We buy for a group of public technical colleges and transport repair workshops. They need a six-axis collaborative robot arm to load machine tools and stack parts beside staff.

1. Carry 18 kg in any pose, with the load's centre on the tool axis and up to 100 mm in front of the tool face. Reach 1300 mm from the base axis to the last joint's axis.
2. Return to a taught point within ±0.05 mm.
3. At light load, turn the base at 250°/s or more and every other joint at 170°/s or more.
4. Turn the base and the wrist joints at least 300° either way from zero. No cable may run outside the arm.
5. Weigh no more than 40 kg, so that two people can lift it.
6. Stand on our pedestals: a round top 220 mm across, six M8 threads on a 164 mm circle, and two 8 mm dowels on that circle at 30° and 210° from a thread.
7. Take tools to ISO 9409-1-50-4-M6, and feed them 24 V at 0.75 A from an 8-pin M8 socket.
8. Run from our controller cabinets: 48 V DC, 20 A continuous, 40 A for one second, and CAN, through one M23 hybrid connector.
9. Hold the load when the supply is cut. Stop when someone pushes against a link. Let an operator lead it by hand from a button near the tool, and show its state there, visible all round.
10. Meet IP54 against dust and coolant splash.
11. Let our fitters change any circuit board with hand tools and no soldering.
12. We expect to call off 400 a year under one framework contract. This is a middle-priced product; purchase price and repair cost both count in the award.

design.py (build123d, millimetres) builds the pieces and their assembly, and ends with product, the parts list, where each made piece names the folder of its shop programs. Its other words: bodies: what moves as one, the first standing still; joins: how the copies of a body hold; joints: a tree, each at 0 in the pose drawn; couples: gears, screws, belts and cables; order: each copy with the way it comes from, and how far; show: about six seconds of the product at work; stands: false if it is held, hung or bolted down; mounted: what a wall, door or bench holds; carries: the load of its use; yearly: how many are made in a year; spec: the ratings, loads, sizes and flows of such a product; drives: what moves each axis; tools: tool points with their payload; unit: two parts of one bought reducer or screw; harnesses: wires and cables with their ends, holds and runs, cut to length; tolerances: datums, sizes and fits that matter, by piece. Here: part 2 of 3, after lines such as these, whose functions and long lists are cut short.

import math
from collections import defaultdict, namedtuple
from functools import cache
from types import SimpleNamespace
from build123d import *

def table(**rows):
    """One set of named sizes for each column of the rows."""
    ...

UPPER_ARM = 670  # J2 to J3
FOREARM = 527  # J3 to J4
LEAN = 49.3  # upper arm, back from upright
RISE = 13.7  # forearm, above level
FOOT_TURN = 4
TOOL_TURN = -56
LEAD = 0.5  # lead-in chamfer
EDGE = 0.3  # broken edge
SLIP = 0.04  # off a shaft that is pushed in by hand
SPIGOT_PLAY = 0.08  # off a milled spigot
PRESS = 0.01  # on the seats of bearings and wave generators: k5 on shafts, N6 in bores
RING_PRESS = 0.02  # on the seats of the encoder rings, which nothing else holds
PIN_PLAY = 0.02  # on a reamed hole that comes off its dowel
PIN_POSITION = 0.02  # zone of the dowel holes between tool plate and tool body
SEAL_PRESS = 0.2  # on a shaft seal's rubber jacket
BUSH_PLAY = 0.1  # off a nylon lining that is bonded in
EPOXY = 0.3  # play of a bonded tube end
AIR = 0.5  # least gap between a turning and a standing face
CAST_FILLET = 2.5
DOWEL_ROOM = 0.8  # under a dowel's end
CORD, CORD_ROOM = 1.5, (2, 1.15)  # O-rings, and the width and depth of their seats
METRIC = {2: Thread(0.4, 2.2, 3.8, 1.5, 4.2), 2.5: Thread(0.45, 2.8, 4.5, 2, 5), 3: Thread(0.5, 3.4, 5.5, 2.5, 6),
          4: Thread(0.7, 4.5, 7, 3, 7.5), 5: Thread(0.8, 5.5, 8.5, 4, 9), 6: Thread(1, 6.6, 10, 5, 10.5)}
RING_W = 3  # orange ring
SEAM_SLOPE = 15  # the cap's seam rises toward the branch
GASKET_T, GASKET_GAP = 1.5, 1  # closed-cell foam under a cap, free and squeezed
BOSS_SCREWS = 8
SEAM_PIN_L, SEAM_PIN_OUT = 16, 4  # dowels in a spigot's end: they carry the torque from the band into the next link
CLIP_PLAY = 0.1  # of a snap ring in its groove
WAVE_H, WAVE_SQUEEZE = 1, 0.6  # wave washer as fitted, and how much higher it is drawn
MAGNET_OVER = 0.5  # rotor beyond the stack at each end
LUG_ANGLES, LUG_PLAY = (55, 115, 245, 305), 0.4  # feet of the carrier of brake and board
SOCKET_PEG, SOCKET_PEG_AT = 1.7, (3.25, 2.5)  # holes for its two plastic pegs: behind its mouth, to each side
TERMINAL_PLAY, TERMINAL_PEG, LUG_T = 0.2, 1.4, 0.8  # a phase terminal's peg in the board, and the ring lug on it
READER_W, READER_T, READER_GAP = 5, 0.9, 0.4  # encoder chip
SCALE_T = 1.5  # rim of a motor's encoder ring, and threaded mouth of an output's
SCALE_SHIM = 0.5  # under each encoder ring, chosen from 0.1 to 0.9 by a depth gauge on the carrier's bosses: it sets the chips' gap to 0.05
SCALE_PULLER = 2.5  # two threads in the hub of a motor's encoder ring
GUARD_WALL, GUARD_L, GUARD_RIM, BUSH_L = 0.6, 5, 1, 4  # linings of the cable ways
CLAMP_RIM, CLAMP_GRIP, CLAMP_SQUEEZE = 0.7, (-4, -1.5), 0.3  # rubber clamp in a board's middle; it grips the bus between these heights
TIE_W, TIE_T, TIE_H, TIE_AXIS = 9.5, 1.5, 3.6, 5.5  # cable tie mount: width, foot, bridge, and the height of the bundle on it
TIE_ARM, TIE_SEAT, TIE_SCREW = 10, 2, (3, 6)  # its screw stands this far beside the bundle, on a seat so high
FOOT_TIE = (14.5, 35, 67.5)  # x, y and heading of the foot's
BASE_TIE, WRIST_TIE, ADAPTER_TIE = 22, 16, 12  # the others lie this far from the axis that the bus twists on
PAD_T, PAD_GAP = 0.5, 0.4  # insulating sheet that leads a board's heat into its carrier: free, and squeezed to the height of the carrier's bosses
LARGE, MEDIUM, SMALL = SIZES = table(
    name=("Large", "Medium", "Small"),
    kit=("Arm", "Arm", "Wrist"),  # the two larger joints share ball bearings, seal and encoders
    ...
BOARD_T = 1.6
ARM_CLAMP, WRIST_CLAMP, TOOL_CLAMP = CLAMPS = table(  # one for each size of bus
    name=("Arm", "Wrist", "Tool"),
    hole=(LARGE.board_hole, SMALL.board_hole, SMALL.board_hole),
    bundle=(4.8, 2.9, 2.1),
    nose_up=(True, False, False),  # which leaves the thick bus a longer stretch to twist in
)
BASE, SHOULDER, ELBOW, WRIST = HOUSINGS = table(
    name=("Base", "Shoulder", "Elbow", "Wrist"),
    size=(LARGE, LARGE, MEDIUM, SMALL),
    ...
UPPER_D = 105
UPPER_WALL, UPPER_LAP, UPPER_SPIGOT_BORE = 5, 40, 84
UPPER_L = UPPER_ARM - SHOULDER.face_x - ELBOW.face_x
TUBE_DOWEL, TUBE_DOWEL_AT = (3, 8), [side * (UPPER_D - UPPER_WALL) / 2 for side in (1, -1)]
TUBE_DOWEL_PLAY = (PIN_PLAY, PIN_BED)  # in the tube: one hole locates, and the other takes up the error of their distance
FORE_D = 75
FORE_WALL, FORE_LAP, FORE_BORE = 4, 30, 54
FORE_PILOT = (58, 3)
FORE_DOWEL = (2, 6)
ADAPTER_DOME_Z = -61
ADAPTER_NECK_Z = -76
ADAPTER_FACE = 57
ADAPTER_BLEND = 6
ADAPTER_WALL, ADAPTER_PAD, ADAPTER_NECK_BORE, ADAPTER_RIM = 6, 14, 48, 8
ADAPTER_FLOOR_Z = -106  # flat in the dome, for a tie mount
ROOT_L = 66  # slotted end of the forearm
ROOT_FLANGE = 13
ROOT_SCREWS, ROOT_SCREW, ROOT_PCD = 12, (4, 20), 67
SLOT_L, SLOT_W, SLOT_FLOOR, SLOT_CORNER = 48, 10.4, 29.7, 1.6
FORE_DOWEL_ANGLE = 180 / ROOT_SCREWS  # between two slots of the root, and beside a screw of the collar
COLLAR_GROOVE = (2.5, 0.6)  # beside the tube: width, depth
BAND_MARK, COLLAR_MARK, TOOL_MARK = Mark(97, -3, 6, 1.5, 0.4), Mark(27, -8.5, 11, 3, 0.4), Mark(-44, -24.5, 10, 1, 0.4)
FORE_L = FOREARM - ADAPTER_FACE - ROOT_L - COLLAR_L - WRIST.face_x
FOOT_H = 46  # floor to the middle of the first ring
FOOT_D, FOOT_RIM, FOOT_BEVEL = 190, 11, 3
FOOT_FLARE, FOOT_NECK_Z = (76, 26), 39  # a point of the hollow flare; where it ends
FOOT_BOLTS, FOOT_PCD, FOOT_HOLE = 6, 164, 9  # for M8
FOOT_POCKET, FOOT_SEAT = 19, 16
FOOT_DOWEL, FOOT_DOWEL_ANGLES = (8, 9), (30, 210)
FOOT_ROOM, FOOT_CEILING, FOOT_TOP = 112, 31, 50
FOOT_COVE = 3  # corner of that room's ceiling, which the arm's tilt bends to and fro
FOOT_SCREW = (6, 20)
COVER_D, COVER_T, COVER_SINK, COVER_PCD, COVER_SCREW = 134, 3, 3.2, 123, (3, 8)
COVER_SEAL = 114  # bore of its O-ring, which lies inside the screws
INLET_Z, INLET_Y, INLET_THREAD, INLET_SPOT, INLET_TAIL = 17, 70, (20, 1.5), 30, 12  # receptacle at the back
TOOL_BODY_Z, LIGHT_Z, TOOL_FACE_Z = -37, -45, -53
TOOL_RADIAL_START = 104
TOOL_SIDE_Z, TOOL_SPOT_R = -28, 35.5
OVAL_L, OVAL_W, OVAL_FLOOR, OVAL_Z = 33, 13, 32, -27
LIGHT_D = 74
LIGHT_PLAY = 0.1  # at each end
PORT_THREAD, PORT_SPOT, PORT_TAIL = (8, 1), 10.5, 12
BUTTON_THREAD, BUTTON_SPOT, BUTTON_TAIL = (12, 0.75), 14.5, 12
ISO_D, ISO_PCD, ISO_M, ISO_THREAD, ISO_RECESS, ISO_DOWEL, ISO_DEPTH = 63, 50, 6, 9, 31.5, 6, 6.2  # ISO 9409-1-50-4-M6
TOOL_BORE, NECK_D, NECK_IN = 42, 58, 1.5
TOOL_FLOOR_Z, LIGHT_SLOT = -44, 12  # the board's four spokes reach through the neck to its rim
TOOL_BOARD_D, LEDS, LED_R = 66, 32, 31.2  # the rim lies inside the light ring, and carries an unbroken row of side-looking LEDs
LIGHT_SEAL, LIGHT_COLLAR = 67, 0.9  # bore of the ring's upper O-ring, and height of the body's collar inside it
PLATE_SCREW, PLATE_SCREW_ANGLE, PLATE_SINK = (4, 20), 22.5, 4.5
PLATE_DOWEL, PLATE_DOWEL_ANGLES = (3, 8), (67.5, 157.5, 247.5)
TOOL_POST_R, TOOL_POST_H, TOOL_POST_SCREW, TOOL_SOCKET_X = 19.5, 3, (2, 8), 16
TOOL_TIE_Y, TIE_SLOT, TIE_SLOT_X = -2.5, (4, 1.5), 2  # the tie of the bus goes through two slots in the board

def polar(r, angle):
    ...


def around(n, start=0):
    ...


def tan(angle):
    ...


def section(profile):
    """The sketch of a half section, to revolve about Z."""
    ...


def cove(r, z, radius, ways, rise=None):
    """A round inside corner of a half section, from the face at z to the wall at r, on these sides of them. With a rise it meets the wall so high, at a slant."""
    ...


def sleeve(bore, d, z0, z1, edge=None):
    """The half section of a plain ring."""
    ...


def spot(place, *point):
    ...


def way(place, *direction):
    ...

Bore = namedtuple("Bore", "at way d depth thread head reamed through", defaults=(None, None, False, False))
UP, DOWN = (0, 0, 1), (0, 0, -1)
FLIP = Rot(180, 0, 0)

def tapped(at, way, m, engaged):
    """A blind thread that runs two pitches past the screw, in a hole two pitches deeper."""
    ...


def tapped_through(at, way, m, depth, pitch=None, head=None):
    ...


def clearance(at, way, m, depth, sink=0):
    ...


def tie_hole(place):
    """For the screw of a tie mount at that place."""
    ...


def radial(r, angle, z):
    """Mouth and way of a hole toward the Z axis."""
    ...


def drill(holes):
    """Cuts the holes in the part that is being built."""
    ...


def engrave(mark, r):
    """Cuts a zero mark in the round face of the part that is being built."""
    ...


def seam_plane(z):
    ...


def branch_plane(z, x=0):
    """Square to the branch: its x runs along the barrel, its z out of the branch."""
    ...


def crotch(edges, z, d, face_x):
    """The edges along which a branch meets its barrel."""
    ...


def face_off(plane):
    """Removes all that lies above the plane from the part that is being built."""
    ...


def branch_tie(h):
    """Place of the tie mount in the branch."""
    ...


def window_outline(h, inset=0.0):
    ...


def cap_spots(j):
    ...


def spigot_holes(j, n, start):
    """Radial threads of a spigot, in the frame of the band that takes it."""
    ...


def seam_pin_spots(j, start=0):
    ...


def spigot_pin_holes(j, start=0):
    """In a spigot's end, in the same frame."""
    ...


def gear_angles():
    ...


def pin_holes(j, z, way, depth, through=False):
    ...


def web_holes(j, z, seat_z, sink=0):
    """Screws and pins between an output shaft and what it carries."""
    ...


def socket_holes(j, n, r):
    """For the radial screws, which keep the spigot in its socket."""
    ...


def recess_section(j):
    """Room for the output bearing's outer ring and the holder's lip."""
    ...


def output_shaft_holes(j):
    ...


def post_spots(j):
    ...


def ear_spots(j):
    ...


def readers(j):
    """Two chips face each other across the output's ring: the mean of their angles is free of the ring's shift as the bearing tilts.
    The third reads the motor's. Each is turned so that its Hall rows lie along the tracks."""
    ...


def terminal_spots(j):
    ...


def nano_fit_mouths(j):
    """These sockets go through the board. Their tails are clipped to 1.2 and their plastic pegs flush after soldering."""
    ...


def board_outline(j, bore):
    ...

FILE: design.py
def make_heat_pad(j):  # soft, ceramic-filled silicone
    with BuildPart() as pad:
        with BuildSketch():
            add(board_outline(j, j.carrier_bore))
            for angle in j.post_angles:
                with Locations(polar(j.post_r + j.post_d / 2, angle)):
                    SlotCenterToCenter(j.post_d, j.post_d + AIR, rotation=angle, mode=Mode.SUBTRACT)
            if j.pad_end:
                with Locations((j.pad_end, 0)):
                    Rectangle(j.r, 2 * j.r, align=(Align.MIN, Align.CENTER), mode=Mode.SUBTRACT)
        extrude(amount=PAD_T)
    return pad.part


def make_drive_board(j):
    with BuildPart() as board:
        extrude(board_outline(j, j.board_hole), amount=BOARD_T, dir=UP)
        with Locations(*terminal_spots(j)):
            Hole((j.terminal[2] + TERMINAL_PLAY) / 2)
        back, aside = SOCKET_PEG_AT
        for mouth in nano_fit_mouths(j):
            with Locations(mouth * Pos(-back, aside), mouth * Pos(-back, -aside)):
                Hole(SOCKET_PEG / 2)
    return board.part


def make_cable_clamp(c):
    """It stands still in the board, and grips the bus at the mouth of the turning shaft. A knife cut down one side lets it onto the wires"""
    bore, hole, (low, high) = (c.bundle - CLAMP_SQUEEZE) / 2, c.hole / 2, CLAMP_GRIP
    waist, rim, top = hole + CLAMP_SQUEEZE / 2, hole + CLAMP_RIM, BOARD_T + CLAMP_RIM
    with BuildPart() as clamp:
        revolve(section([(bore, low, EDGE), (bore + 2, low), (hole - 1, -CLAMP_RIM), (rim, -CLAMP_RIM, EDGE), (rim, 0), (waist, 0), (waist, BOARD_T), (rim, BOARD_T), (rim, top),
                         (bore + 3, top), (bore + 0.8, 0.9, "arc"), (bore, high)]), Axis.Z)
    return clamp.part


# ================================================================ foot
FOOT_SEAT_Z = FOOT_H + BASE.lift + LARGE.roller_z  # the first output shaft stands on it
FOOT_MOUNT = Pos(*FOOT_TIE[:2], FOOT_CEILING) * Rot(0, 0, FOOT_TIE[2]) * FLIP


def foot_profile():
    r, neck, ledge, pilot, well = FOOT_D / 2, LARGE.band_d / 2, FOOT_H - RING_W / 2, LARGE.pilot[0] / 2, LARGE.holder_nose / 2 + AIR
    seat, top, seal, seal_z = LARGE.gear_d / 2, FOOT_H + RING_W / 2 - AIR, COVER_SEAL / 2 + CORD, COVER_SINK + CORD_ROOM[1]
    return [(pilot, FOOT_CEILING, 1), *cove(FOOT_ROOM / 2, FOOT_CEILING, FOOT_COVE, (-1, -1)), (FOOT_ROOM / 2, seal_z), (seal, seal_z), (seal, COVER_SINK),
            (COVER_D / 2 + EDGE, COVER_SINK), (COVER_D / 2 + EDGE, 0, LEAD), (r, 0, LEAD), (r, FOOT_RIM), (r - FOOT_BEVEL, FOOT_RIM + FOOT_BEVEL), (*FOOT_FLARE, "arc"), (neck, FOOT_NECK_Z), (neck, ledge, EDGE),
            (seat, ledge), (seat, top), (seat - AIR, top + AIR), (seat - AIR, FOOT_TOP, LEAD), (well, FOOT_TOP, LEAD), (well, FOOT_SEAT_Z), (pilot, FOOT_SEAT_Z, LEAD)]


def cover_spots():
    return [polar(COVER_PCD / 2, a) for a in around(4, 45)]


def foot_holes():
    holes = web_holes(LARGE, FOOT_CEILING, FOOT_SEAT_Z) + [tie_hole(FOOT_MOUNT)]
    holes += [Bore((*polar(FOOT_PCD / 2, a), 0), UP, FOOT_HOLE, FOOT_SEAT, through=True) for a in around(FOOT_BOLTS)]
    holes += [Bore((*polar(FOOT_PCD / 2, a), 0), UP, *FOOT_DOWEL, reamed=True) for a in FOOT_DOWEL_ANGLES]
    return holes + [tapped((x, y, COVER_SINK), UP, COVER_SCREW[0], COVER_SCREW[1] - COVER_T) for x, y in cover_spots()]


def inlet_hole():
    return tapped_through(*radial(FOOT_D / 2, 90, INLET_Z), INLET_THREAD[0], (FOOT_D - FOOT_ROOM) / 2 + 2, INLET_THREAD[1], (INLET_SPOT, FOOT_D / 2 - INLET_Y))


def make_foot():
    with BuildPart() as foot:
        revolve(section(foot_profile()), Axis.Z)
        revolve(Pos(0, 0, FOOT_H + BASE.lift) * recess_section(LARGE), Axis.Z, mode=Mode.SUBTRACT)
        with BuildSketch(Plane.XY.offset(FOOT_SEAT)):
            with PolarLocations(FOOT_PCD / 2, FOOT_BOLTS):
                Circle(FOOT_POCKET / 2)
        extrude(amount=FOOT_H, mode=Mode.SUBTRACT)
        drill(foot_holes() + [inlet_hole()])
    return foot.part


def make_foot_cover():
    with BuildPart() as cover:
        with BuildSketch():
            Circle(COVER_D / 2)
        extrude(amount=COVER_T)
        with Locations(*[(x, y, COVER_T) for x, y in cover_spots()]):
            CounterSinkHole(METRIC[COVER_SCREW[0]].clear / 2, 1.12 * COVER_SCREW[0], counter_sink_angle=90)
    return cover.part


# ================================================================ arm tubes and elbow adapter
def upper_tube_holes():
    d, length = TUBE_DOWEL
    return [Bore((x, 0, z), way, d + play, length / 2 + DOWEL_ROOM, reamed=True) for z, way in ((0, UP), (UPPER_L, DOWN)) for x, play in zip(TUBE_DOWEL_AT, TUBE_DOWEL_PLAY)]


def make_upper_arm_tube():
    with BuildPart() as tube:
        with BuildSketch():
            Circle(UPPER_D / 2)
            Circle(UPPER_D / 2 - UPPER_WALL, mode=Mode.SUBTRACT)
        extrude(amount=UPPER_L)
        drill(upper_tube_holes())
    return tube.part


def bullet(r, top):
    """The half section of a barrel with a half-round end."""
    return [(0, ADAPTER_DOME_Z - r), (polar(r, 45)[0], ADAPTER_DOME_Z - polar(r, 45)[1], "arc"), (r, ADAPTER_DOME_Z), (r, top), (0, top)]


def adapter_body():
    """Barrel, dome and neck with their blend, running on past the two faces."""
    with BuildPart() as body:
        revolve(Rot(0, 0, 180) * section(bullet(MEDIUM.link_d / 2, 0)), Axis.Z)
        with BuildSketch(branch_plane(ADAPTER_NECK_Z)):
            Circle(FORE_D / 2)
        extrude(amount=ADAPTER_FACE + 30)
        fillet(crotch(body.edges(), ADAPTER_NECK_Z, FORE_D, ADAPTER_FACE), ADAPTER_BLEND)
    return body.part


def adapter_room(to_x):
    """The cored hollow, which leaves a pad for the forearm's screws and a floor for the tie mount."""
    with BuildPart() as room:
        revolve(Rot(0, 0, 180) * section(bullet(MEDIUM.link_d / 2 - ADAPTER_WALL, -MEDIUM.band_end - ADAPTER_RIM)), Axis.Z)
        face_off(branch_plane(ADAPTER_NECK_Z, ADAPTER_FACE - ADAPTER_PAD))
        face_off(Plane((0, 0, ADAPTER_FLOOR_Z), z_dir=DOWN))
        fillet(room.faces().sort_by(Axis.Z)[-1].edges(), CAST_FILLET)
        with BuildSketch(branch_plane(ADAPTER_NECK_Z)):
            Circle(ADAPTER_NECK_BORE / 2)
        extrude(amount=to_x)
    return room.part


ADAPTER_MOUNT = Pos(ADAPTER_TIE, 0, ADAPTER_FLOOR_Z)


def adapter_face_holes():
    spots = [polar(ROOT_PCD / 2, a) for a in around(ROOT_SCREWS)]
    return [tapped((ADAPTER_FACE, y, ADAPTER_NECK_Z + z), (-1, 0, 0), ROOT_SCREW[0], ROOT_SCREW[1] - ROOT_FLANGE) for z, y in spots]


def make_elbow_adapter():
    j = MEDIUM
    with BuildPart() as adapter:
        add(adapter_body())
        face_off(Plane.XY.offset(-j.band_end))
        face_off(branch_plane(ADAPTER_NECK_Z, ADAPTER_FACE))
        with BuildSketch(Plane.XY.offset(-j.band_end)):
            Circle((j.spigot_d - SPIGOT_PLAY) / 2)
        extrude(amount=j.spigot_l)
        chamfer(adapter.faces().sort_by(Axis.Z)[-1].edges(), LEAD)
        with BuildSketch(branch_plane(ADAPTER_NECK_Z, ADAPTER_FACE)):
            Circle((FORE_PILOT[0] - SPIGOT_PLAY) / 2)
        extrude(amount=FORE_PILOT[1])
        chamfer(adapter.faces().sort_by(Axis.X)[-1].edges(), LEAD)
        add(adapter_room(ADAPTER_FACE + FORE_PILOT[1]), mode=Mode.SUBTRACT)
        with BuildSketch():
            Circle(j.spigot_bore / 2)
        extrude(amount=-j.band_end - ADAPTER_RIM - 1, mode=Mode.SUBTRACT)
        drill(adapter_face_holes() + spigot_holes(j, j.radial_n, j.radial_start) + spigot_pin_holes(j) + [tie_hole(ADAPTER_MOUNT)])
    return adapter.part


FORE_SPIGOT = FORE_D - 2 * FORE_WALL - EPOXY


def fore_dowel_hole(z, way, angle=FORE_DOWEL_ANGLE):
    """In the tube's wall or the shoulder that it meets: the dowels keep J4 parallel to J3 while the bond cures."""
    return Bore((*polar((FORE_D - FORE_WALL) / 2, angle), z), way, FORE_DOWEL[0], FORE_DOWEL[1] / 2 + DOWEL_ROOM, reamed=True)


ROOT_DOWEL, COLLAR_DOWEL = fore_dowel_hole(ROOT_L, DOWN), fore_dowel_hole(-RING_W / 2, DOWN, -FORE_DOWEL_ANGLE)  # the collar faces the root
FORE_DOWELS = [fore_dowel_hole(0, UP), fore_dowel_hole(FORE_L, DOWN)]


def root_profile():
    r, bore, pilot = FORE_D / 2, FORE_BORE / 2, FORE_PILOT[0] / 2
    return [(bore, FORE_PILOT[1] + AIR), (pilot, FORE_PILOT[1] + AIR), (pilot, 0, LEAD), (r, 0, LEAD), (r, ROOT_L), (FORE_SPIGOT / 2, ROOT_L),
            (FORE_SPIGOT / 2, ROOT_L + FORE_LAP, 1), (bore, ROOT_L + FORE_LAP, 1)]


def root_holes():
    return [clearance((*polar(ROOT_PCD / 2, a), 0), UP, ROOT_SCREW[0], ROOT_FLANGE) for a in around(ROOT_SCREWS)]


def make_forearm_root():  # a fitting of its own, bonded flush in the tube, as the lathe can't bore the whole forearm
    with BuildPart() as root:
        revolve(section(root_profile()), Axis.Z)
        with BuildSketch(*[Plane((*polar(SLOT_FLOOR, a), ROOT_FLANGE), x_dir=UP, z_dir=(*polar(1, a), 0)) for a in around(ROOT_SCREWS)]) as slot:
            Rectangle(SLOT_L - SLOT_W / 2, SLOT_W, align=(Align.MIN, Align.CENTER))
            fillet(slot.vertices().group_by(Axis.X)[0], SLOT_CORNER)
            with Locations((SLOT_L - SLOT_W / 2, 0)):
                Circle(SLOT_W / 2)
        extrude(amount=FORE_D / 2 - SLOT_FLOOR + 1, mode=Mode.SUBTRACT)
        drill(root_holes() + [ROOT_DOWEL])
    return root.part


def collar_profile():
    """In the frame of a small band, whose socket it has."""
    r, bore, front, end = FORE_D / 2, FORE_BORE / 2, -RING_W / 2, -SMALL.band_end
    ledge, ledge_z, (width, deep) = SMALL.spigot_bore / 2, SMALL.web_z + 2 * SEAM_PIN_OUT, COLLAR_GROOVE
    return [(ledge, SMALL.web_z, LEAD), (SMALL.spigot_d / 2, SMALL.web_z), (SMALL.spigot_d / 2, end, LEAD), (r, end, 1), (r, front - width), (r - deep, front - width), (r - deep, front),
            (FORE_SPIGOT / 2, front), (FORE_SPIGOT / 2, front + FORE_LAP, 1), (bore, front + FORE_LAP, 1), (bore, ledge_z), (ledge, ledge_z, LEAD)]


COLLAR_PINS = [Bore((x, y, SMALL.web_z), UP, SMALL.seam_pin + PIN_PLAY, SEAM_PIN_OUT + DOWEL_ROOM, reamed=True) for x, y in seam_pin_spots(SMALL)]


def make_forearm_collar():
    with BuildPart() as collar:
        revolve(section(collar_profile()), Axis.Z)
        drill(socket_holes(SMALL, WRIST.radial_n, FORE_D / 2) + [COLLAR_DOWEL, *COLLAR_PINS])
        engrave(COLLAR_MARK, FORE_D / 2)
    return collar.part


def make_forearm_tube():
    with BuildPart() as tube:
        with BuildSketch():
            Circle(FORE_D / 2)
            Circle(FORE_D / 2 - FORE_WALL, mode=Mode.SUBTRACT)
        extrude(amount=FORE_L)
        drill(FORE_DOWELS)
    return tube.part


# ================================================================ tool end
NECK_TOP = TOOL_BODY_Z + NECK_IN
TOOL_BOARD_Z = TOOL_FLOOR_Z + TOOL_POST_H
TOOL_POSTS = [(0, TOOL_POST_R), (0, -TOOL_POST_R)]
PLATE_SPOTS = [polar(ISO_PCD / 2, a) for a in around(4, PLATE_SCREW_ANGLE)]


def plate_dowel_holes(way, play=0):
    """The dowels are pressed into the plate, and slide into the body."""
    return [Bore((*polar(ISO_PCD / 2, a), NECK_TOP), way, PLATE_DOWEL[0] + play, PLATE_DOWEL[1] / 2 + DOWEL_ROOM, reamed=True) for a in PLATE_DOWEL_ANGLES]


def plate_dowel_tolerances(way):
    """From the face on which plate and body meet, and from the neck that centres them."""
    datums = [(*polar(TOOL_BORE / 2 + 1, 45), NECK_TOP), (*polar(NECK_D / 2, 45), NECK_TOP - 1)]
    return {"datums": datums, "features": [{"at": tuple(Vector(b.at) + Vector(way) * b.depth / 2), "size": "H7", "position": PIN_POSITION} for b in plate_dowel_holes(way)]}


def tool_body_profile():
    r, spigot, seam, tip = SMALL.band_d / 2, (SMALL.spigot_d - SPIGOT_PLAY) / 2, -SMALL.band_end, SMALL.spigot_l - SMALL.band_end
    collar, collar_z = LIGHT_SEAL / 2, TOOL_BODY_Z - LIGHT_COLLAR
    return [(TOOL_BORE / 2, NECK_TOP), (NECK_D / 2, NECK_TOP), (NECK_D / 2, collar_z, EDGE), (collar, collar_z, EDGE), (collar, TOOL_BODY_Z),
            (r, TOOL_BODY_Z, EDGE), (r, seam, LEAD), (spigot, seam), (spigot, tip, LEAD), (TOOL_BORE / 2, tip, LEAD)]


def tool_body_holes():
    """In the two ends; for port and button; for the band's screws."""
    r, wall = SMALL.band_d / 2, (SMALL.band_d - TOOL_BORE) / 2 + 1
    plate = [tapped((x, y, NECK_TOP), UP, PLATE_SCREW[0], TOOL_FACE_Z + PLATE_SINK + PLATE_SCREW[1] - NECK_TOP) for x, y in PLATE_SPOTS]
    sides = [tapped_through(*radial(r, a, TOOL_SIDE_Z), m, wall, pitch, (spot, r - TOOL_SPOT_R)) for a, (m, pitch), spot in ((0, PORT_THREAD, PORT_SPOT), (180, BUTTON_THREAD, BUTTON_SPOT))]
    band = [tapped_through(*radial(SMALL.spigot_d / 2, a, SMALL.radial_z), SMALL.radial_screw[0], (SMALL.spigot_d - TOOL_BORE) / 2 + AIR) for a in around(SMALL.radial_n, TOOL_RADIAL_START)]
    return plate + plate_dowel_holes(UP, PIN_PLAY) + spigot_pin_holes(SMALL, TOOL_RADIAL_START), sides, band


def make_tool_body():
    with BuildPart() as body:
        revolve(section(tool_body_profile()), Axis.Z)
        with BuildSketch(Plane((0, -OVAL_FLOOR, OVAL_Z), x_dir=(1, 0, 0), z_dir=(0, -1, 0))):
            SlotOverall(OVAL_L, OVAL_W)
        extrude(amount=OVAL_W, mode=Mode.SUBTRACT)
        engrave(TOOL_MARK, SMALL.band_d / 2)
        drill(sum(tool_body_holes(), []))
    return body.part


def light_ring_profile():
    """Opal. It floats between two O-rings, so the plate's screws don't load it, and the board's rim lies in the step of its bore."""
    bore, seat, deep, low, high = NECK_D / 2 + 0.2, NECK_D / 2 + CORD_ROOM[0], CORD_ROOM[1], LIGHT_Z + LIGHT_PLAY, TOOL_BODY_Z - LIGHT_PLAY
    upper, room, floor = LIGHT_SEAL / 2 + CORD_ROOM[0], TOOL_BOARD_D / 2 + EDGE, TOOL_BOARD_Z - EDGE
    return [(bore, LIGHT_Z + deep), (seat, LIGHT_Z + deep), (seat, low), (ISO_D / 2 + AIR, low), (LIGHT_D / 2, TOOL_BODY_Z - 3), (LIGHT_D / 2, high, LEAD),
            (upper, high), (upper, TOOL_BODY_Z - deep), (room, TOOL_BODY_Z - deep), (room, floor), (bore, floor)]


def make_light_ring():
    with BuildPart() as ring:
        revolve(section(light_ring_profile()), Axis.Z)
    return ring.part


def tool_plate_profile():
    neck, recess = (NECK_D - SPIGOT_PLAY) / 2, TOOL_FACE_Z + ISO_DEPTH
    return [(0, recess), (ISO_RECESS / 2, recess), (ISO_RECESS / 2, TOOL_FACE_Z, LEAD), (ISO_D / 2, TOOL_FACE_Z, LEAD), (ISO_D / 2, LIGHT_Z), (neck, LIGHT_Z),
            (neck, NECK_TOP, LEAD), (TOOL_BORE / 2, NECK_TOP), (TOOL_BORE / 2, TOOL_FLOOR_Z), (0, TOOL_FLOOR_Z)]

def tool_plate_holes():
    """From the tool face; from inside."""
    face = [tapped((*polar(ISO_PCD / 2, a), TOOL_FACE_Z), UP, ISO_M, ISO_THREAD) for a in around(4, 45)]
    face += [Bore((ISO_PCD / 2, 0, TOOL_FACE_Z), UP, ISO_DOWEL, ISO_DEPTH, reamed=True)]
    face += [clearance((x, y, TOOL_FACE_Z), UP, PLATE_SCREW[0], NECK_TOP - TOOL_FACE_Z, PLATE_SINK) for x, y in PLATE_SPOTS]
    m, length = TOOL_POST_SCREW
    return face, [tapped((x, y, TOOL_FLOOR_Z), DOWN, m, length - BOARD_T - TOOL_POST_H) for x, y in TOOL_POSTS] + plate_dowel_holes(DOWN)


def make_tool_plate():
    with BuildPart() as plate:
        revolve(section(tool_plate_profile()), Axis.Z)
        with BuildSketch(Plane.XY.offset(TOOL_FLOOR_Z)):
            Rectangle(ISO_D, LIGHT_SLOT)
            Rectangle(LIGHT_SLOT, ISO_D)
        extrude(amount=NECK_TOP - TOOL_FLOOR_Z, mode=Mode.SUBTRACT)
        drill(sum(tool_plate_holes(), []))
    return plate.part


def make_tool_board():
    with BuildPart() as board:
        with BuildSketch():
            Circle(TOOL_BOARD_D / 2)
        extrude(amount=BOARD_T)
        with BuildSketch() as windows:  # for the four pillars of the plate's neck, and for the tie
            Circle(NECK_D / 2 + AIR)
            Circle(TOOL_BORE / 2 - AIR, mode=Mode.SUBTRACT)
            Rectangle(TOOL_BOARD_D, LIGHT_SLOT - 2 * AIR, mode=Mode.SUBTRACT)
            Rectangle(LIGHT_SLOT - 2 * AIR, TOOL_BOARD_D, mode=Mode.SUBTRACT)
            fillet(windows.vertices(), 1)
            with Locations((TIE_SLOT_X, TOOL_TIE_Y), (-TIE_SLOT_X, TOOL_TIE_Y)):
                SlotOverall(*TIE_SLOT, rotation=90)
        extrude(amount=BOARD_T, mode=Mode.SUBTRACT)
        with Locations(*TOOL_POSTS):
            Hole(TOOL_POST_SCREW[0] / 2 + 0.1)
    return board.part


# ================================================================ bought parts of a drive
def make_circular_spline(j):
    with BuildPart() as ring:  # the fine teeth are drawn as smooth faces
        revolve(section(sleeve(1.002 * j.pitch_d, j.gear_d, j.gear_z, j.gear_end, EDGE)), Axis.Z)
        drill([clearance((*polar(j.gear_pcd / 2, a), j.gear_z), UP, j.gear_screw[0], j.gear_w) for a in gear_angles()])
    return ring.part


def make_flexspline(j):
    r, t, low, boss, bore = 0.4965 * j.pitch_d, 0.012 * j.pitch_d, j.cup_z, j.boss_d / 2, j.boss_bore / 2
    with BuildPart() as cup:
        revolve(section([(bore, low, LEAD), (boss, low), (boss, low + t / 2), (r - 4 * t, low + t / 2), (r - t / 2, low + 4 * t), (r - t / 2, j.gear_z - t), (r, j.gear_z), (r, j.gear_end),
                         (r - 1.5 * t, j.gear_end), (r - 1.5 * t, low + 4.5 * t), (r - 4.5 * t, low + 1.5 * t), (boss, low + 1.5 * t), (boss, low + j.boss_t), (bore, low + j.boss_t)]), Axis.Z)
        drill([clearance((*polar(j.boss_pcd / 2, a), low), UP, j.boss_screw[0], j.boss_t) for a in around(BOSS_SCREWS)] + pin_holes(j, low, UP, j.pin_out + EDGE))
    return cup.part


def puller_spots(j):
    return [polar(j.puller[1] / 2, a) for a in around(2)]


def make_wave_generator(j):  # drawn round, without its ellipse of a few tenths
    """Cam and thin bearing. Its collar lies on the motor bearing's inner ring; the cam nut lies in its hub, and the bearing on the cable tube slides there."""
    r, ball, track, top = 0.475 * j.pitch_d, 0.07 * j.pitch_d, 0.41 * j.pitch_d, j.gear_end - EDGE
    seat, collar, middle = (j.inner_ball[1] + PRESS) / 2, j.seal[0] / 2, j.gear_z + j.gear_w / 2
    with BuildPart() as cam:
        revolve(section([(seat, j.inner_ball_z, EDGE), (seat + 2, j.inner_ball_z), (seat + 2, j.gear_z), (r, j.gear_z, LEAD), (r, top), (track + 0.4 * ball, top),
                         (track + 0.4 * ball, middle), (track, middle + 0.3 * ball, "arc"), (track - 0.4 * ball, middle), (track - 0.4 * ball, top), (collar, top), (collar, j.motor_ball_z),
                         (j.cam_hub[0] / 2, j.motor_ball_z, EDGE), (j.cam_hub[0] / 2, j.nut_end), (seat, j.nut_end)]), Axis.Z)
        with BuildSketch(Plane.XY.offset(j.nut_end)):
            Circle(j.cam_hub[0] / 2 + 1)
            Rectangle(2 * j.cam_hub[0], j.cam_hub[1], mode=Mode.SUBTRACT)
        extrude(amount=j.cam_flats_z - AIR - j.nut_end)
        drill([tapped_through((x, y, j.gear_z), UP, j.puller[0], top - j.gear_z) for x, y in puller_spots(j)])
    return cam.part


def make_wave_washer(j):
    bore, d, t = j.washer
    rise = (WAVE_H + WAVE_SQUEEZE - t) / 2
    rims = [Edge.make_spline([(*polar(across / 2, a), rise + polar(rise, j.waves * a)[0]) for a in around(8 * j.waves)], periodic=True) for across in (bore, d)]
    with BuildPart() as washer:
        add(Solid.extrude(Face.make_surface_from_curves(*rims), (0, 0, t)))
    return washer.part


def make_snap_ring(j):
    d, width, t = j.clip
    with BuildPart() as ring:
        revolve(section(sleeve(d - 2 * width, d, 0, t)), Axis.Z, revolution_arc=345)
    return ring.part


def make_roller_ring(size, outer):  # the rollers are drawn as one ridge on the inner ring
    """One ring of a crossed roller bearing."""
    bore, d, w = size
    p, h, c, gap = (bore + d) / 4, 0.27 * w, w / 2, 0.25
    with BuildPart() as ring:
        if outer:
            revolve(section([(p + gap, 0), (d / 2, 0, LEAD), (d / 2, w, LEAD), (p + gap, w), (p + gap, c + h), (p + gap + h, c), (p + gap, c - h)]), Axis.Z)
        else:
            revolve(section([(bore / 2, 0, LEAD), (p - gap, 0), (p - gap, c - h), (p + 0.15, c - h), (p + 0.15 + h, c), (p + 0.15, c + h), (p - gap, c + h), (p - gap, w), (bore / 2, w, LEAD)]), Axis.Z)
    return ring.part


def make_ball_ring(size, outer):  # the balls are drawn as one bead on the inner ring
    """One ring of a thin ball bearing."""
    bore, d, w = size
    p, ball = (bore + d) / 4, (d - bore) / 8
    with BuildPart() as ring:
        revolve(section(sleeve(2 * p + 1.4 * ball, d, 0, w, 0.05 * w) if outer else sleeve(bore, 2 * p - 1.4 * ball, 0, w, 0.05 * w)), Axis.Z)
        with Locations((0, 0, w / 2)):
            Torus(p, ball + (SLIP if outer else 0), mode=Mode.SUBTRACT if outer else Mode.ADD)
    return ring.part


def make_shaft_seal(size):
    bore, d, w = size
    r, wall = bore / 2, (d + SEAL_PRESS - bore) / 2
    with BuildPart() as seal:  # open toward the grease at z = 0
        revolve(section([(r + a * wall, b * w) for a, b in ((0, 0.25), (0.2, 0.05), (0.35, 0.1), (0.45, 0.7), (0.7, 0.7), (0.7, 0), (1, 0), (1, 0.9), (0.9, 1), (0.25, 1), (0, 0.35))]), Axis.Z)
    return seal.part


def make_stator(j):
    with BuildPart() as stack:
        revolve(section(sleeve(j.gap_d, j.stator_d, 0, j.stack)), Axis.Z)
        with PolarLocations(j.gap_d / 2, j.slots):
            Box(2.4, 1.2, 2 * j.stack, mode=Mode.SUBTRACT)  # slot mouths
    return stack.part


def make_windings(j):
    bore, d = j.gap_d + 2.6, j.stator_d - 2 * j.stator_rim
    with BuildPart() as windings:
        for root, tip in ((0, -j.winding), (j.stack, j.stack + j.winding)):
            revolve(section([(bore / 2, root), (d / 2, root), (d / 2, tip, 1), (bore / 2, tip, 1)]), Axis.Z)
            with Locations((0, 0, tip)):
                with PolarLocations((bore + d) / 4, j.slots, start_angle=90 + 180 / j.slots):
                    Box((d - bore) / 2 + 2, 1, 1.5 * j.winding, mode=Mode.SUBTRACT)  # between the coils
    return windings.part


def make_rotor(j):
    d = j.gap_d - 1.2
    with BuildPart() as rotor:
        revolve(section([(j.rotor_bore / 2, -MAGNET_OVER), (d / 2, -MAGNET_OVER), (d / 2, j.stack + MAGNET_OVER), (j.rotor_bore / 2, j.stack + MAGNET_OVER, LEAD)]), Axis.Z)
        with PolarLocations(d / 2, j.poles):
            Box((d - j.rotor_bore) / 2, 0.5, 4 * j.stack, mode=Mode.SUBTRACT)  # between the magnets
    return rotor.part


def make_brake_body(j):
    """Counter plate, armature and coil body, with the disc between the first two. Plate and disc lie inside the windings."""
    r, nose, bore, well, leaf = j.brake_d / 2, j.gap_d / 2 + AIR, j.scale_shims[1] / 2 + 1, j.motor_ring[1] / 2 + AIR, j.brake_leaf
    with BuildPart() as body:
        revolve(section([(bore, 0), (nose, 0, EDGE), (nose, 2 * leaf), (r, 2 * leaf), (r, j.brake_l), (well, j.brake_l), (well, 3 * leaf + 0.2), (r - 2, 3 * leaf + 0.2), (r - 2, 3 * leaf),
                         (bore, 3 * leaf), (bore, 2 * leaf), (nose - 1, 2 * leaf), (nose - 1, leaf), (bore, leaf)]), Axis.Z)
        with BuildSketch(Plane.XY.offset(j.brake_l - leaf)):  # the ears centre it in the carrier's skirt
            for angle, at in zip(j.ear_angles, ear_spots(j)):
                with Locations(at):
                    Rectangle(j.winding_room - j.brake_d, 2.5 * j.ear_screw[0], rotation=angle)
            Circle((j.winding_room - SPIGOT_PLAY) / 2, mode=Mode.INTERSECT)
        extrude(amount=leaf)
        chamfer(body.faces().sort_by(Axis.Z)[-1].edges().filter_by(GeomType.CIRCLE).group_by(SortBy.RADIUS)[-1], LEAD)
        drill([clearance((x, y, j.brake_l), DOWN, j.ear_screw[0], leaf) for x, y in ear_spots(j)])
    return body.part


def make_brake_disc(j):
    with BuildPart() as disc:
        with BuildSketch(Plane.XY.offset(j.brake_leaf + 0.05)):  # drawn released
            Circle(j.gap_d / 2 - 1)
        extrude(amount=j.brake_leaf - 0.1)
        with BuildSketch():
            Circle(j.brake_hub[0] / 2)
            Rectangle(2 * j.brake_hub[0], j.brake_hub[1], mode=Mode.INTERSECT)
        extrude(amount=j.brake_l, mode=Mode.SUBTRACT)
    return disc.part


def scale_puller_spots(j):
    return [polar(j.motor_puller / 2, a) for a in around(2)]


def scale_shims(j):
    """Bore, outside and thickness of the output's and of the motor's."""
    return [(ring[0], d, SCALE_SHIM) for ring, d in zip((j.output_ring, j.motor_ring), j.scale_shims)]


def make_motor_encoder_ring(j):
    """A steel hub, which screens the tracks on its face from the brake. A puller takes it by two threads, which lie open once the output's ring is off."""
    (bore, hub, seat), (inner, d), top = j.motor_ring, j.motor_face, j.scale_z - j.motor_ring_z
    with BuildPart() as ring:
        revolve(section([(bore / 2, 0, EDGE), (hub / 2, 0), (hub / 2, top - SCALE_T), (d / 2, top - SCALE_T), (d / 2, top), (inner / 2, top), (inner / 2, seat), (bore / 2, seat)]), Axis.Z)
        drill([tapped_through((x, y, seat), DOWN, SCALE_PULLER, seat) for x, y in scale_puller_spots(j)])
    return ring.part


def make_output_encoder_ring(j):
    """A puller screws into its mouth."""
    (bore, d, top, _), mouth = j.output_ring, j.output_puller[0] / 2
    with BuildPart() as ring:
        revolve(section([(bore / 2, 0, EDGE), (d / 2, 0), (d / 2, top), (mouth, top), (mouth, top - SCALE_T), (bore / 2, top - SCALE_T)]), Axis.Z)
    return ring.part


def make_encoder_reader():
    with BuildPart() as chip:
        Box(READER_W, READER_W, READER_T, align=(Align.CENTER, Align.CENTER, Align.MAX))
    return chip.part


def make_cable_guard(j):
    r = (j.guard_d - BUSH_PLAY) / 2
    with BuildPart() as bush:
        revolve(section([(r - GUARD_WALL, -GUARD_L), (r, -GUARD_L, EDGE), (r, 0), (r + GUARD_RIM, 0), (r + GUARD_RIM, GUARD_RIM), (r - GUARD_WALL, GUARD_RIM)]), Axis.Z)
        fillet(bush.faces().sort_by(Axis.Z)[-1].edges().sort_by(SortBy.RADIUS)[0], GUARD_RIM)
    return bush.part


# ================================================================ other bought parts
def make_cap_screw(m, length):
    t = METRIC[m]
    with BuildPart() as screw:
        revolve(section([(0, -length), (m / 2, -length, 0.6 * t.pitch), (m / 2, 0), (t.head / 2, 0), (t.head / 2, m, 0.1 * m), (0, m)]), Axis.Z)
        with BuildSketch(Plane.XY.offset(m)):
            RegularPolygon(t.key / 2, 6, major_radius=False)
        extrude(amount=-0.55 * m, mode=Mode.SUBTRACT)
    return screw.part


def make_countersunk_screw(m, length):
    with BuildPart() as screw:
        revolve(section([(0, -length), (m / 2, -length, EDGE), (m / 2, -0.62 * m), (1.12 * m, 0), (0, 0)]), Axis.Z)
        with BuildSketch():
            RegularPolygon(m / 3, 6, major_radius=False)
        extrude(amount=-0.4 * m, mode=Mode.SUBTRACT)
    return screw.part


def make_dowel(d, length):
    with BuildPart() as pin:
        revolve(section([(0, 0), (d / 2, 0, 0.1 * d), (d / 2, length, 0.1 * d), (0, length)]), Axis.Z)
    return pin.part


def make_hardened_pin(d, length):  # m6
    r = (d + PRESS) / 2
    with BuildPart() as pin:
        revolve(section([(0, 0), (r, 0, EDGE), (r, length, EDGE), (0, length)]), Axis.Z)
    return pin.part


def make_spring_pin(d, length):  # as it sits in its holes, its coils drawn as one wall
    r = (d + RING_PRESS) / 2
    with BuildPart() as pin:
        revolve(section([(r / 2, 0), (r, 0, EDGE), (r, length, EDGE), (r / 2, length)]), Axis.Z)
    return pin.part


def make_shim(bore, d, t):  # D12 inside and d12 outside
    with BuildPart() as ring:
        revolve(section(sleeve(bore + 0.2, d - 0.2, 0, t)), Axis.Z)
    return ring.part


def make_phase_terminal(j):
    (d, high, peg), bore = j.terminal, j.terminal_screw[0] / 2
    with BuildPart() as terminal:
        revolve(section([(bore, -TERMINAL_PEG), (peg / 2, -TERMINAL_PEG), (peg / 2, 0), (d / 2, 0), (d / 2, high), (bore, high)]), Axis.Z)
    return terminal.part


def make_board_spacer():
    m = TOOL_POST_SCREW[0]
    with BuildPart() as spacer:
        revolve(section(sleeve(m + 0.2, 2 * m, 0, TOOL_POST_H)), Axis.Z)
    return spacer.part


def make_window_bush(h):
    with BuildPart() as bush:
        extrude(window_outline(h, BUSH_PLAY / 2), amount=BUSH_L, dir=UP)
        extrude(window_outline(h, GUARD_WALL), amount=BUSH_L, dir=UP, mode=Mode.SUBTRACT)
        chamfer(bush.faces().filter_by(Axis.Z).edges(), 0.2)
    return bush.part


def make_o_ring(bore):
    with BuildPart() as ring:
        Torus((bore + CORD) / 2, CORD / 2)
    return ring.part


def make_tie_mount():
    """The bundle runs along x, over the bridge."""
    with BuildPart() as mount:
        with BuildSketch():
            with Locations((0, -TIE_ARM / 2)):
                SlotCenterToCenter(TIE_ARM, TIE_W, rotation=90)
        extrude(amount=TIE_T)
        with BuildSketch(Plane.XZ):
            Trapezoid(TIE_W - 2, TIE_H, 70, align=(Align.CENTER, Align.MIN))
            with Locations((0, TIE_T)):
                Rectangle(3, 1.2, align=(Align.CENTER, Align.MIN), mode=Mode.SUBTRACT)
        extrude(amount=2, both=True)
        with Locations((0, -TIE_ARM)):
            Cylinder(TIE_W / 2 - 1, TIE_SEAT, align=(Align.CENTER, Align.CENTER, Align.MIN))
            Hole(METRIC[TIE_SCREW[0]].clear / 2)
    return mount.part


def make_receptacle():  # M23 hybrid, for the controller's cable
    with BuildPart() as shell:
        revolve(section([(0, -INLET_TAIL), (INLET_THREAD[0] / 2, -INLET_TAIL, 1), (INLET_THREAD[0] / 2, 0), (12.5, 0), (12.5, 16, LEAD), (11.5, 16), (11.5, 30, LEAD), (9.5, 30), (9.5, 16), (0, 16)]), Axis.Z)
        with BuildSketch(Plane.XY.offset(16)):
            Circle(1)  # earth, bonded to the shell and so to the foot
            with PolarLocations(5.5, 6):
                Circle(1)
        extrude(amount=9)
    return shell.part


def make_tool_port():
    r = PORT_THREAD[0] / 2
    with BuildPart() as shell:  # M8 x 1, eight pins
        revolve(section([(0, -PORT_TAIL), (r, -PORT_TAIL, LEAD), (r, 0), (r + 1, 0), (r + 1, 1.5), (r, 1.5), (r, 7, LEAD), (r - 1, 7), (r - 1, 1), (0, 1)]), Axis.Z)
        with BuildSketch(Plane.XY.offset(1)):
            Circle(0.3)
            with PolarLocations(1.9, 7):
                Circle(0.3)
        extrude(amount=4.5)
    return shell.part


def make_free_drive_button():
    r = BUTTON_THREAD[0] / 2
    with BuildPart() as button:  # threaded body, bezel and domed key
        revolve(section([(0, -BUTTON_TAIL), (r, -BUTTON_TAIL, LEAD), (r, 0), (r + 1, 0), (r + 1, 2, 1), (r - 1, 2), (r - 1, 2.8), (r / 2, 3.6, "arc"), (0, 4)]), Axis.Z)
    return button.part


# ================================================================ where everything goes
def frame(origin, x, z):
    return Plane(origin, x_dir=x, z_dir=z).location


EX, EY, EZ = Vector(1, 0, 0), Vector(0, 1, 0), Vector(0, 0, 1)
UPPER_WAY = Vector(0, *polar(1, 90 - LEAN))
FORE_WAY = Vector(0, *polar(1, 180 - RISE))
WRIST_STEP = WRIST.face_x + SMALL.band_end
RING_2 = EZ * (FOOT_H + BASE.branch_z) + EX * (BASE.face_x + LARGE.band_end)
UPPER_START = RING_2 + EX * SHOULDER.branch_z
RING_3 = UPPER_START + UPPER_WAY * UPPER_ARM - EX * ELBOW.branch_z
FORE_START = RING_3 + EX * ADAPTER_NECK_Z
RING_4 = FORE_START + FORE_WAY * FOREARM - EX * WRIST.branch_z
RING_5 = RING_4 - EX * WRIST_STEP - EY * WRIST.branch_z
RING_6 = RING_5 - EY * WRIST_STEP - EZ * WRIST.branch_z
TRAVEL = 360  # each way from the controller's zero, in which the arm stands upright; it stops the shoulder and elbow short of the floor and of other links

J1, J2, J3, J4, J5, J6 = AXES = table(
    name=("base", "shoulder", "elbow", "wrist 1", "wrist 2", "wrist 3"),
    housing=(BASE, SHOULDER, ELBOW, WRIST, WRIST, WRIST),
    clamp=(ARM_CLAMP, ARM_CLAMP, WRIST_CLAMP, WRIST_CLAMP, WRIST_CLAMP, TOOL_CLAMP),
    ring=(frame(EZ * FOOT_H, EX, EZ), frame(RING_2, UPPER_WAY, EX), frame(RING_3, -UPPER_WAY, EX), frame(RING_4, -FORE_WAY, EX), frame(RING_5, EX, EY), frame(RING_6, EY, EZ)),
    turn=(FOOT_TURN, LEAN, LEAN - RISE - 90, RISE, -90, TOOL_TURN + TOOL_RADIAL_START),  # of the output in its housing
    posed=(0, -LEAN, 90 + LEAN - RISE, RISE, -90, 0),
    case=("shoulder", "upper arm", "upper arm", "forearm", "wrist 1 link", "wrist 2 link"),  # the link that the housing belongs to
    output=("foot", "shoulder", "forearm", "wrist 1 link", "wrist 2 link", "tool end"),
)
LINKS = ("foot", "shoulder", "upper arm", "forearm", "wrist 1 link", "wrist 2 link", "tool end")
FOOT = Rot(0, 0, FOOT_TURN)
UPPER_TUBE = frame(UPPER_START + UPPER_WAY * SHOULDER.face_x, EX, UPPER_WAY)
ROOT = frame(FORE_START + FORE_WAY * ADAPTER_FACE, EX, FORE_WAY)
COLLAR = J4.ring * branch_plane(WRIST.branch_z, WRIST_STEP).location
TOOL = J6.ring * Rot(0, 0, TOOL_TURN)

places, bodies, joins, holds = defaultdict(list), {link: [] for link in LINKS}, [], {}


def put(piece, place, body, *joined):
    """Notes a copy with its joins, each (other copy, kind), and gives its name."""
    places[piece].append(place)
    name = f"{piece}-{len(places[piece])}"
    bodies.setdefault(body, []).append(name)
    joins.extend([name, other, kind] for other, kind in joined)
    return name


def step(names, place=None, side=1, travel=170):
    """A step of the order: the copies come along the z of a place."""
    names = [names] if isinstance(names, str) else names
    return {"put": names, "from": way(place, 0, 0, side), "travel": travel} if place else {"put": names}


def screw_name(size):
    return f"Cap screw M{size[0]}x{size[1]}"


def screws(size, place, spots, z, body, side=1):
    """Screws along the z of a place, their heads on that side."""
    return step([put(screw_name(size), place * Pos(x, y, z) * (FLIP if side < 0 else Pos()), body) for x, y in spots], place, side, size[1] + 60)


def radial_screws(j, place, body, n):
    seats = [place * Plane((*polar(j.radial_seat, a), j.radial_z), z_dir=(*polar(1, a), 0)).location for a in around(n, j.radial_start)]
    return [step(put(screw_name(j.radial_screw), seat, body), seat, 1, 15) for seat in seats]


def tie_mount(name, place, body, tied_after=None, screw=TIE_SCREW):
    """The steps that put a mount and its screw."""
    mount, fixing = put("Tie mount", place, body), screws(screw, place, [(0, -TIE_ARM)], TIE_SEAT, body)
    holds[name] = {"tie": mount, "at": spot(place, 0, 0, TIE_AXIS), "along": way(place, 1, 0, 0), "after": tied_after or fixing["put"][0]}
    return [step(mount, place, 1, 120), fixing | {"travel": 120}]


def cable_clamp(axis):
    """It goes into the board once the bus is threaded."""
    j = axis.housing.size
    place = axis.at * (Pos(0, 0, j.board_top) * FLIP if axis.clamp.nose_up else Pos(0, 0, j.board_z))
    clamp = put(f"{axis.clamp.name} cable clamp", place, axis.case, (axis.board, "snap"))
    holds[axis.name + " clamp"] = {"by": clamp, "at": spot(place, 0, 0, sum(CLAMP_GRIP) / 2), "along": way(axis.at, *UP), "after": clamp}
    return step(clamp, axis.at, 1, 20)


def seam_pins(j, place, body, spigot):
    """In the frame of the band that takes the spigot. They float in wet retaining compound as the seam is first closed by hand, find the band's holes, and set there."""
    z = j.spigot_l - j.band_end + SEAM_PIN_OUT - SEAM_PIN_L
    return step([put(f"Seam pin {j.seam_pin}", place * Pos(x, y, z), body, (spigot, "glue")) for x, y in seam_pin_spots(j)], place, 1, 40)


def tube_dowels(axis):
    """Pressed into the shoulder that the upper arm tube stands on."""
    h, (d, length) = axis.housing, TUBE_DOWEL
    face = axis.ring * branch_plane(h.branch_z, h.face_x).location
    return step([put(f"Dowel {d}x{length}", face * Pos(x, 0, -length / 2), axis.case, (axis.shell, "press")) for x in TUBE_DOWEL_AT], face, 1, 60)


def build_rotor(axis):
    """The housing with its motor. The shaft is held both ways by one bearing."""
    h, j, at, case, rotor = axis.housing, axis.housing.size, axis.at, axis.case, axis.name + " rotor"
    axis.shell = put(f"{h.name} housing", axis.ring, case)
    axis.stator = put(f"{j.name} motor stator", at * Pos(0, 0, j.stack_z), case, (axis.shell, "glue"))
    axis.windings = put(f"{j.name} motor windings", at * Pos(0, 0, j.stack_z), case)
    axis.shaft = put(f"{j.name} motor shaft", at, rotor)
    axis.rotor = put(f"{j.name} motor rotor", at * Pos(0, 0, j.stack_z), rotor, (axis.shaft, "glue"))
    axis.cam = put(f"{h.name} wave generator", at, rotor, (axis.shaft, "press"))
    motor_ball = [put(f"{j.kit} motor bearing inner ring", at * Pos(0, 0, j.motor_ball_z), rotor, (axis.shaft, "press")),
                  put(f"{j.kit} motor bearing outer ring", at * Pos(0, 0, j.motor_ball_z), case, (axis.shell, "press"))]
    window = axis.ring * branch_plane(h.window[1], h.bush_x).location
    return [step(axis.shell), step(put(f"{j.kit} window bush", window, case, (axis.shell, "glue")), window, 1, 70), step(motor_ball, at, -1),
            step(put(f"{j.kit} snap ring", at * Pos(0, 0, j.clip_z + CLIP_PLAY), case), at, -1), step(put(f"{j.kit} shaft seal", at * Pos(0, 0, j.seal_z), case, (axis.shell, "press")), at),
            step([axis.stator, axis.windings], at), {"group": rotor + " set", "steps": [step(axis.shaft), step(axis.rotor, at, -1)]}, step(f"@{rotor} set", at),
            step(axis.cam, at, -1), step(put(f"{j.kit} cam nut", at * Pos(0, 0, j.nut_z), rotor), at, -1)]


def build_brake(axis):
    """Brake and motor encoder ring, from the rear. The gear end is still open, so an anvil under the shaft's nose takes the force that presses the ring on."""
    j, at, case, rotor = axis.housing.size, axis.at, axis.case, axis.name + " rotor"
    axis.brake = put(f"{j.name} brake body", at * Pos(0, 0, j.brake_z), case)
    brake = [step(put(f"{j.name} drive carrier", at, case)), step([axis.brake, put(f"{j.name} brake disc", at * Pos(0, 0, j.brake_z), rotor)], at, -1),
             screws(j.ear_screw, at, ear_spots(j), j.brake_end - j.brake_leaf, case, -1)]
    return [{"group": axis.name + " brake", "steps": brake}, step(f"@{axis.name} brake", at), screws(j.lug_screw, at, [polar(j.lug_r, a) for a in LUG_ANGLES], j.lug_z + j.lug_t, case),
            step(put(f"{j.kit} motor encoder shim", at * Pos(0, 0, j.flats_end), rotor), at),
            step(put(f"{j.kit} motor encoder ring", at * Pos(0, 0, j.motor_ring_z), rotor, (axis.shaft, "press")), at)]


def build_output(axis):
    """Output bearing and gear are put together in view, cup and spline in mesh, and then slid over the slowly turning wave generator,
    with the brake held open by a bench supply. A wave washer preloads the bearing in the wave generator."""
    h, j, at, out, case, output = axis.housing, axis.housing.size, axis.at, axis.out, axis.case, axis.output
    boss = [polar(j.boss_pcd / 2, a) for a in around(BOSS_SCREWS)]
    holder = put(f"{j.name} bearing holder", at, case)
    tube = axis.tube = put(f"{j.name} output shaft", out, output)
    rollers = [put(f"{j.name} output bearing outer ring", at * Pos(0, 0, j.roller_z), case, (holder, "press")),
               put(f"{j.name} output bearing inner ring", out * Pos(0, 0, j.roller_z), output, (tube, "press"))]
    axis.cup = put(f"{h.name} flexspline", out, output)
    inner_ball = [put(f"{j.kit} tube bearing inner ring", out * Pos(0, 0, j.inner_ball_z), output, (tube, "press")),
                  put(f"{j.kit} tube bearing outer ring", at * Pos(0, 0, j.inner_ball_z), axis.name + " rotor")]
    pins = [put(f"{j.name} drive pin", out * Pos(*b.at[:2], j.roller_z - j.pin_out), output, (tube, "press")) for b in output_shaft_holes(j) if b.reamed]
    backing = put(f"{j.name} lock ring", at, case) if j.holder_nose else put(f"{j.name} bearing shim", at * Pos(0, 0, j.roller_end), case)
    cartridge = [step(holder), step(rollers, at), step(backing, at), step(tube, at), step(pins, at),
                 step(put(f"{j.name} gear spacer", at, case), at), step(axis.cup, at), screws(j.boss_screw, out, boss, j.cup_z + j.boss_t, output), step(inner_ball, at),
                 step(put(f"{h.name} circular spline", at, case), at), step(put(f"{j.kit} cable guard", out * Pos(0, 0, j.roller_z - j.pilot[1]) * FLIP, output, (tube, "glue")), at, -1)]
    washer = put(f"{j.kit} wave washer", at * Pos(0, 0, j.washer_z - WAVE_SQUEEZE / 2), axis.name + " rotor")
    steps = [step(washer, at, -1), {"group": axis.name + " output", "steps": cartridge}, step(f"@{axis.name} output", at, -1),
             screws(j.gear_screw, at, [polar(j.gear_pcd / 2, a) for a in gear_angles()], j.gear_head_z, case, -1)]
    if axis is J1:
        axis.band = put("Foot", FOOT, output)
        ring = put(f"{j.name} seam ring", axis.ring * FLIP, output)  # this one sits on the foot and wipes the housing
        return steps + [{"group": "ringed foot", "steps": [step(axis.band), step(ring, at)]}, step("@ringed foot", at, -1), screws(FOOT_SCREW, FOOT, boss, FOOT_CEILING, output, -1)]
    axis.band = put(f"{j.name} output band", out, output)
    return steps + [step(put(f"{j.name} seam ring", axis.ring, case), at, -1), step(axis.band, at, -1), screws(j.band_screw, out, boss, j.web_z + j.web_sink, output, -1)]


def build_drive(axis):
    """Output encoder ring and board, from the rear."""
    j, at, case = axis.housing.size, axis.at, axis.case
    axis.board = put(f"{j.board} drive board", at * Pos(0, 0, j.board_z), case)
    chips = [put(f"Encoder reader {pole}", at * Rot(0, 0, angle) * Pos(r, 0, j.board_z), case, (axis.board, "solder")) for r, angle, pole in readers(j)]
    axis.terminals = [put(f"{j.kit} phase terminal", at * Pos(x, y, j.board_top), case, (axis.board, "solder")) for x, y in terminal_spots(j)]
    return [step(put(f"{j.kit} output encoder shim", axis.out * Pos(0, 0, j.tube_step), axis.output), at),
            step(put(f"{j.kit} output encoder ring", axis.out * Pos(0, 0, j.output_ring_z), axis.output, (axis.tube, "press")), at),
            step(put(f"{j.name} heat pad", at * Pos(0, 0, j.carrier_end), case), at),
            {"group": axis.name + " board", "steps": [step(axis.board), step(chips, at, -1), step(axis.terminals, at)]}, step(f"@{axis.name} board", at),
            screws(j.post_screw, at, post_spots(j)[:3], j.board_top, case), screws(j.terminal_screw, at, terminal_spots(j), j.board_top + j.terminal[1] + LUG_T, case)]


def build_joint(axis):
    """Places all parts of one servo joint, and gives the steps that build it on the bench."""
    h, j, case = axis.housing, axis.housing.size, axis.case
    axis.at = axis.ring * Pos(0, 0, h.lift)
    axis.out = axis.at * Rot(0, 0, axis.turn)
    steps = build_rotor(axis) + build_brake(axis) + build_output(axis) + build_drive(axis)
    if j.board_tie:
        place = axis.at * Pos(*post_spots(j)[-1], j.board_top) * Rot(0, 0, j.board_tie) * Pos(0, TIE_ARM)
        steps += tie_mount(axis.name, place, case, "@shoulder joint" if h is BASE else "@elbow joint", j.post_screw)
    if h is BASE:
        steps += tie_mount("foot", FOOT * FOOT_MOUNT, axis.output, "Base receptacle-1")
    if h.bonded:
        steps.append(tube_dowels(axis))
    else:
        steps += tie_mount(axis.name + " branch", axis.ring * branch_tie(h), case, axis is J4 and "@bonded forearm")
        steps.append(seam_pins(j, axis.ring * branch_plane(h.branch_z, h.face_x + j.band_end).location, case, axis.shell))
    return steps


def close_joint(axis):
    h, j = axis.housing, axis.housing.size
    seam = axis.ring * Pos(0, 0, h.seam_z + GASKET_GAP * math.hypot(1, tan(SEAM_SLOPE)))
    heads = [put(screw_name(j.cap_screw), seam * Pos(x, y, x * tan(SEAM_SLOPE) + j.cap_seat), axis.case) for x, y in cap_spots(j)]
    return [step(put(f"{j.name} cap gasket", axis.ring * seam_plane(h.seam_z).location, axis.case), seam, 1, 60),
            step(put(f"{j.name} cap", seam, axis.case), seam, 1, 60), step(heads, seam, 1, 60)]


def build_upper_arm():
    tube = put("Upper arm tube", UPPER_TUBE, "upper arm", (J2.shell, "glue"), (J3.shell, "glue"))
    return [step(tube, UPPER_TUBE, 1, 60), step("@elbow joint", UPPER_TUBE, 1, 60)]


def build_forearm():
    root = put("Forearm root", ROOT, "forearm")
    tube = put("Forearm tube", ROOT * Pos(0, 0, ROOT_L), "forearm", (root, "glue"))
    collar = put("Forearm collar", COLLAR, "forearm", (tube, "glue"))
    d, length = FORE_DOWEL
    pins = [put(f"Dowel {d}x{length}", ROOT * Pos(b.at) * Pos(0, 0, ROOT_L - length / 2), "forearm", (other, "press")) for b, other in zip(FORE_DOWELS, (root, tube))]
    bonded = [step(root), *(step(piece, ROOT, 1, 50) for piece in (pins[0], tube, pins[1], collar))]
    adapter = put("Elbow adapter", J3.out, "forearm")
    fitted = [step(adapter), seam_pins(MEDIUM, J3.out, "forearm", adapter), *tie_mount("adapter", J3.out * ADAPTER_MOUNT, "forearm")]
    steps = [{"group": "pinned adapter", "steps": fitted}, step("@pinned adapter", J3.out, -1, 40), *radial_screws(MEDIUM, J3.out, "forearm", MEDIUM.radial_n),
             {"group": "bonded forearm", "steps": bonded}, step("@bonded forearm", ROOT, 1, 30)]
    back = ROOT_SCREW[1] + 1
    for a in around(ROOT_SCREWS):  # each screw is laid in its slot, then run in
        screw = put(screw_name(ROOT_SCREW), ROOT * Pos(*polar(ROOT_PCD / 2, a), ROOT_FLANGE), "forearm")
        steps.append({"put": [screw], "path": [way(ROOT, 0, 0, back), way(ROOT, *polar(15, a), 0)]})
    return steps


def build_tool_end():
    """Port and button go into the open body. Their leads are plugged into the board before the plate closes it."""
    link, (d, length) = "tool end", PLATE_DOWEL
    plate, body, board = put("Tool plate", TOOL, link), put("Tool body", TOOL, link), put("Tool board", TOOL * Pos(0, 0, TOOL_BOARD_Z), link)
    seals = [put(name, TOOL * Pos(0, 0, z), link) for name, z in (("Light ring seal", LIGHT_Z + CORD_ROOM[1] / 2), ("Tool body seal", TOOL_BODY_Z - CORD_ROOM[1] / 2))]
    holds["tool"] = {"tie": board, "at": spot(TOOL, 0, TOOL_TIE_Y, TOOL_BOARD_Z + BOARD_T + TOOL_CLAMP.bundle / 2 + EDGE), "along": way(TOOL, 0, 1, 0), "after": board}
    pins = [put(f"Dowel {d}x{length}", TOOL * Pos(b.at) * Pos(0, 0, -length / 2), link, (plate, "press")) for b in plate_dowel_holes(DOWN)]
    lit = [step(plate), step(pins, TOOL), step(seals[0], TOOL), step(put("Light ring", TOOL, link), TOOL),
           step([put("Wrist board spacer", TOOL * Pos(x, y, TOOL_FLOOR_Z), link) for x, y in TOOL_POSTS], TOOL), step(board, TOOL),
           screws(TOOL_POST_SCREW, TOOL, TOOL_POSTS, TOOL_BOARD_Z + BOARD_T, link), step(seals[1], TOOL)]
    return [step(body), seam_pins(SMALL, J6.out, link, body), step(put("Tool port", PORT, link), PORT), step(put("Free drive button", BUTTON, link), BUTTON),
            {"group": "lit plate", "steps": lit}, step("@lit plate", TOOL, -1), screws(PLATE_SCREW, TOOL, PLATE_SPOTS, TOOL_FACE_Z + PLATE_SINK, link, -1)]


PORT = TOOL * branch_plane(TOOL_SIDE_Z, TOOL_SPOT_R).location
BUTTON = TOOL * Rot(0, 0, 180) * branch_plane(TOOL_SIDE_Z, TOOL_SPOT_R).location
INLET = FOOT * Rot(0, 0, 90) * branch_plane(INLET_Z, INLET_Y).location
COVER = FOOT * Pos(0, 0, COVER_SINK) * FLIP

order = build_joint(J1) + [step(put("Base receptacle", INLET, "foot"), INLET, 1, 60), cable_clamp(J1)]
order += [{"group": axis.name + " joint", "steps": build_joint(axis)} for axis in AXES[1:]]
order += [step("@shoulder joint", J2.at, 1, 40), *radial_screws(LARGE, J2.out, J2.output, LARGE.radial_n), cable_clamp(J2), *build_upper_arm(), *build_forearm(),
          step("@wrist 1 joint", COLLAR, -1, 30), *radial_screws(SMALL, COLLAR, "forearm", WRIST.radial_n), cable_clamp(J3), {"group": "tool end set", "steps": build_tool_end()}]
for axis, group in ((J4, "@wrist 2 joint"), (J5, "@wrist 3 joint"), (J6, "@tool end set")):
    order += [step(group, axis.at, -1, 30), *radial_screws(SMALL, axis.out, axis.output, SMALL.radial_n), cable_clamp(axis)]
for axis in AXES:
    order += close_joint(axis)
order += [step(put("Foot cover seal", COVER * Pos(0, 0, -CORD_ROOM[1] / 2), "foot"), COVER, 1, 30)]
order += [step(put("Foot cover", COVER, "foot"), COVER, 1, 30), step([put("Cover screw", COVER * Pos(x, y, COVER_T), "foot") for x, y in cover_spots()], COVER, 1, 30)]
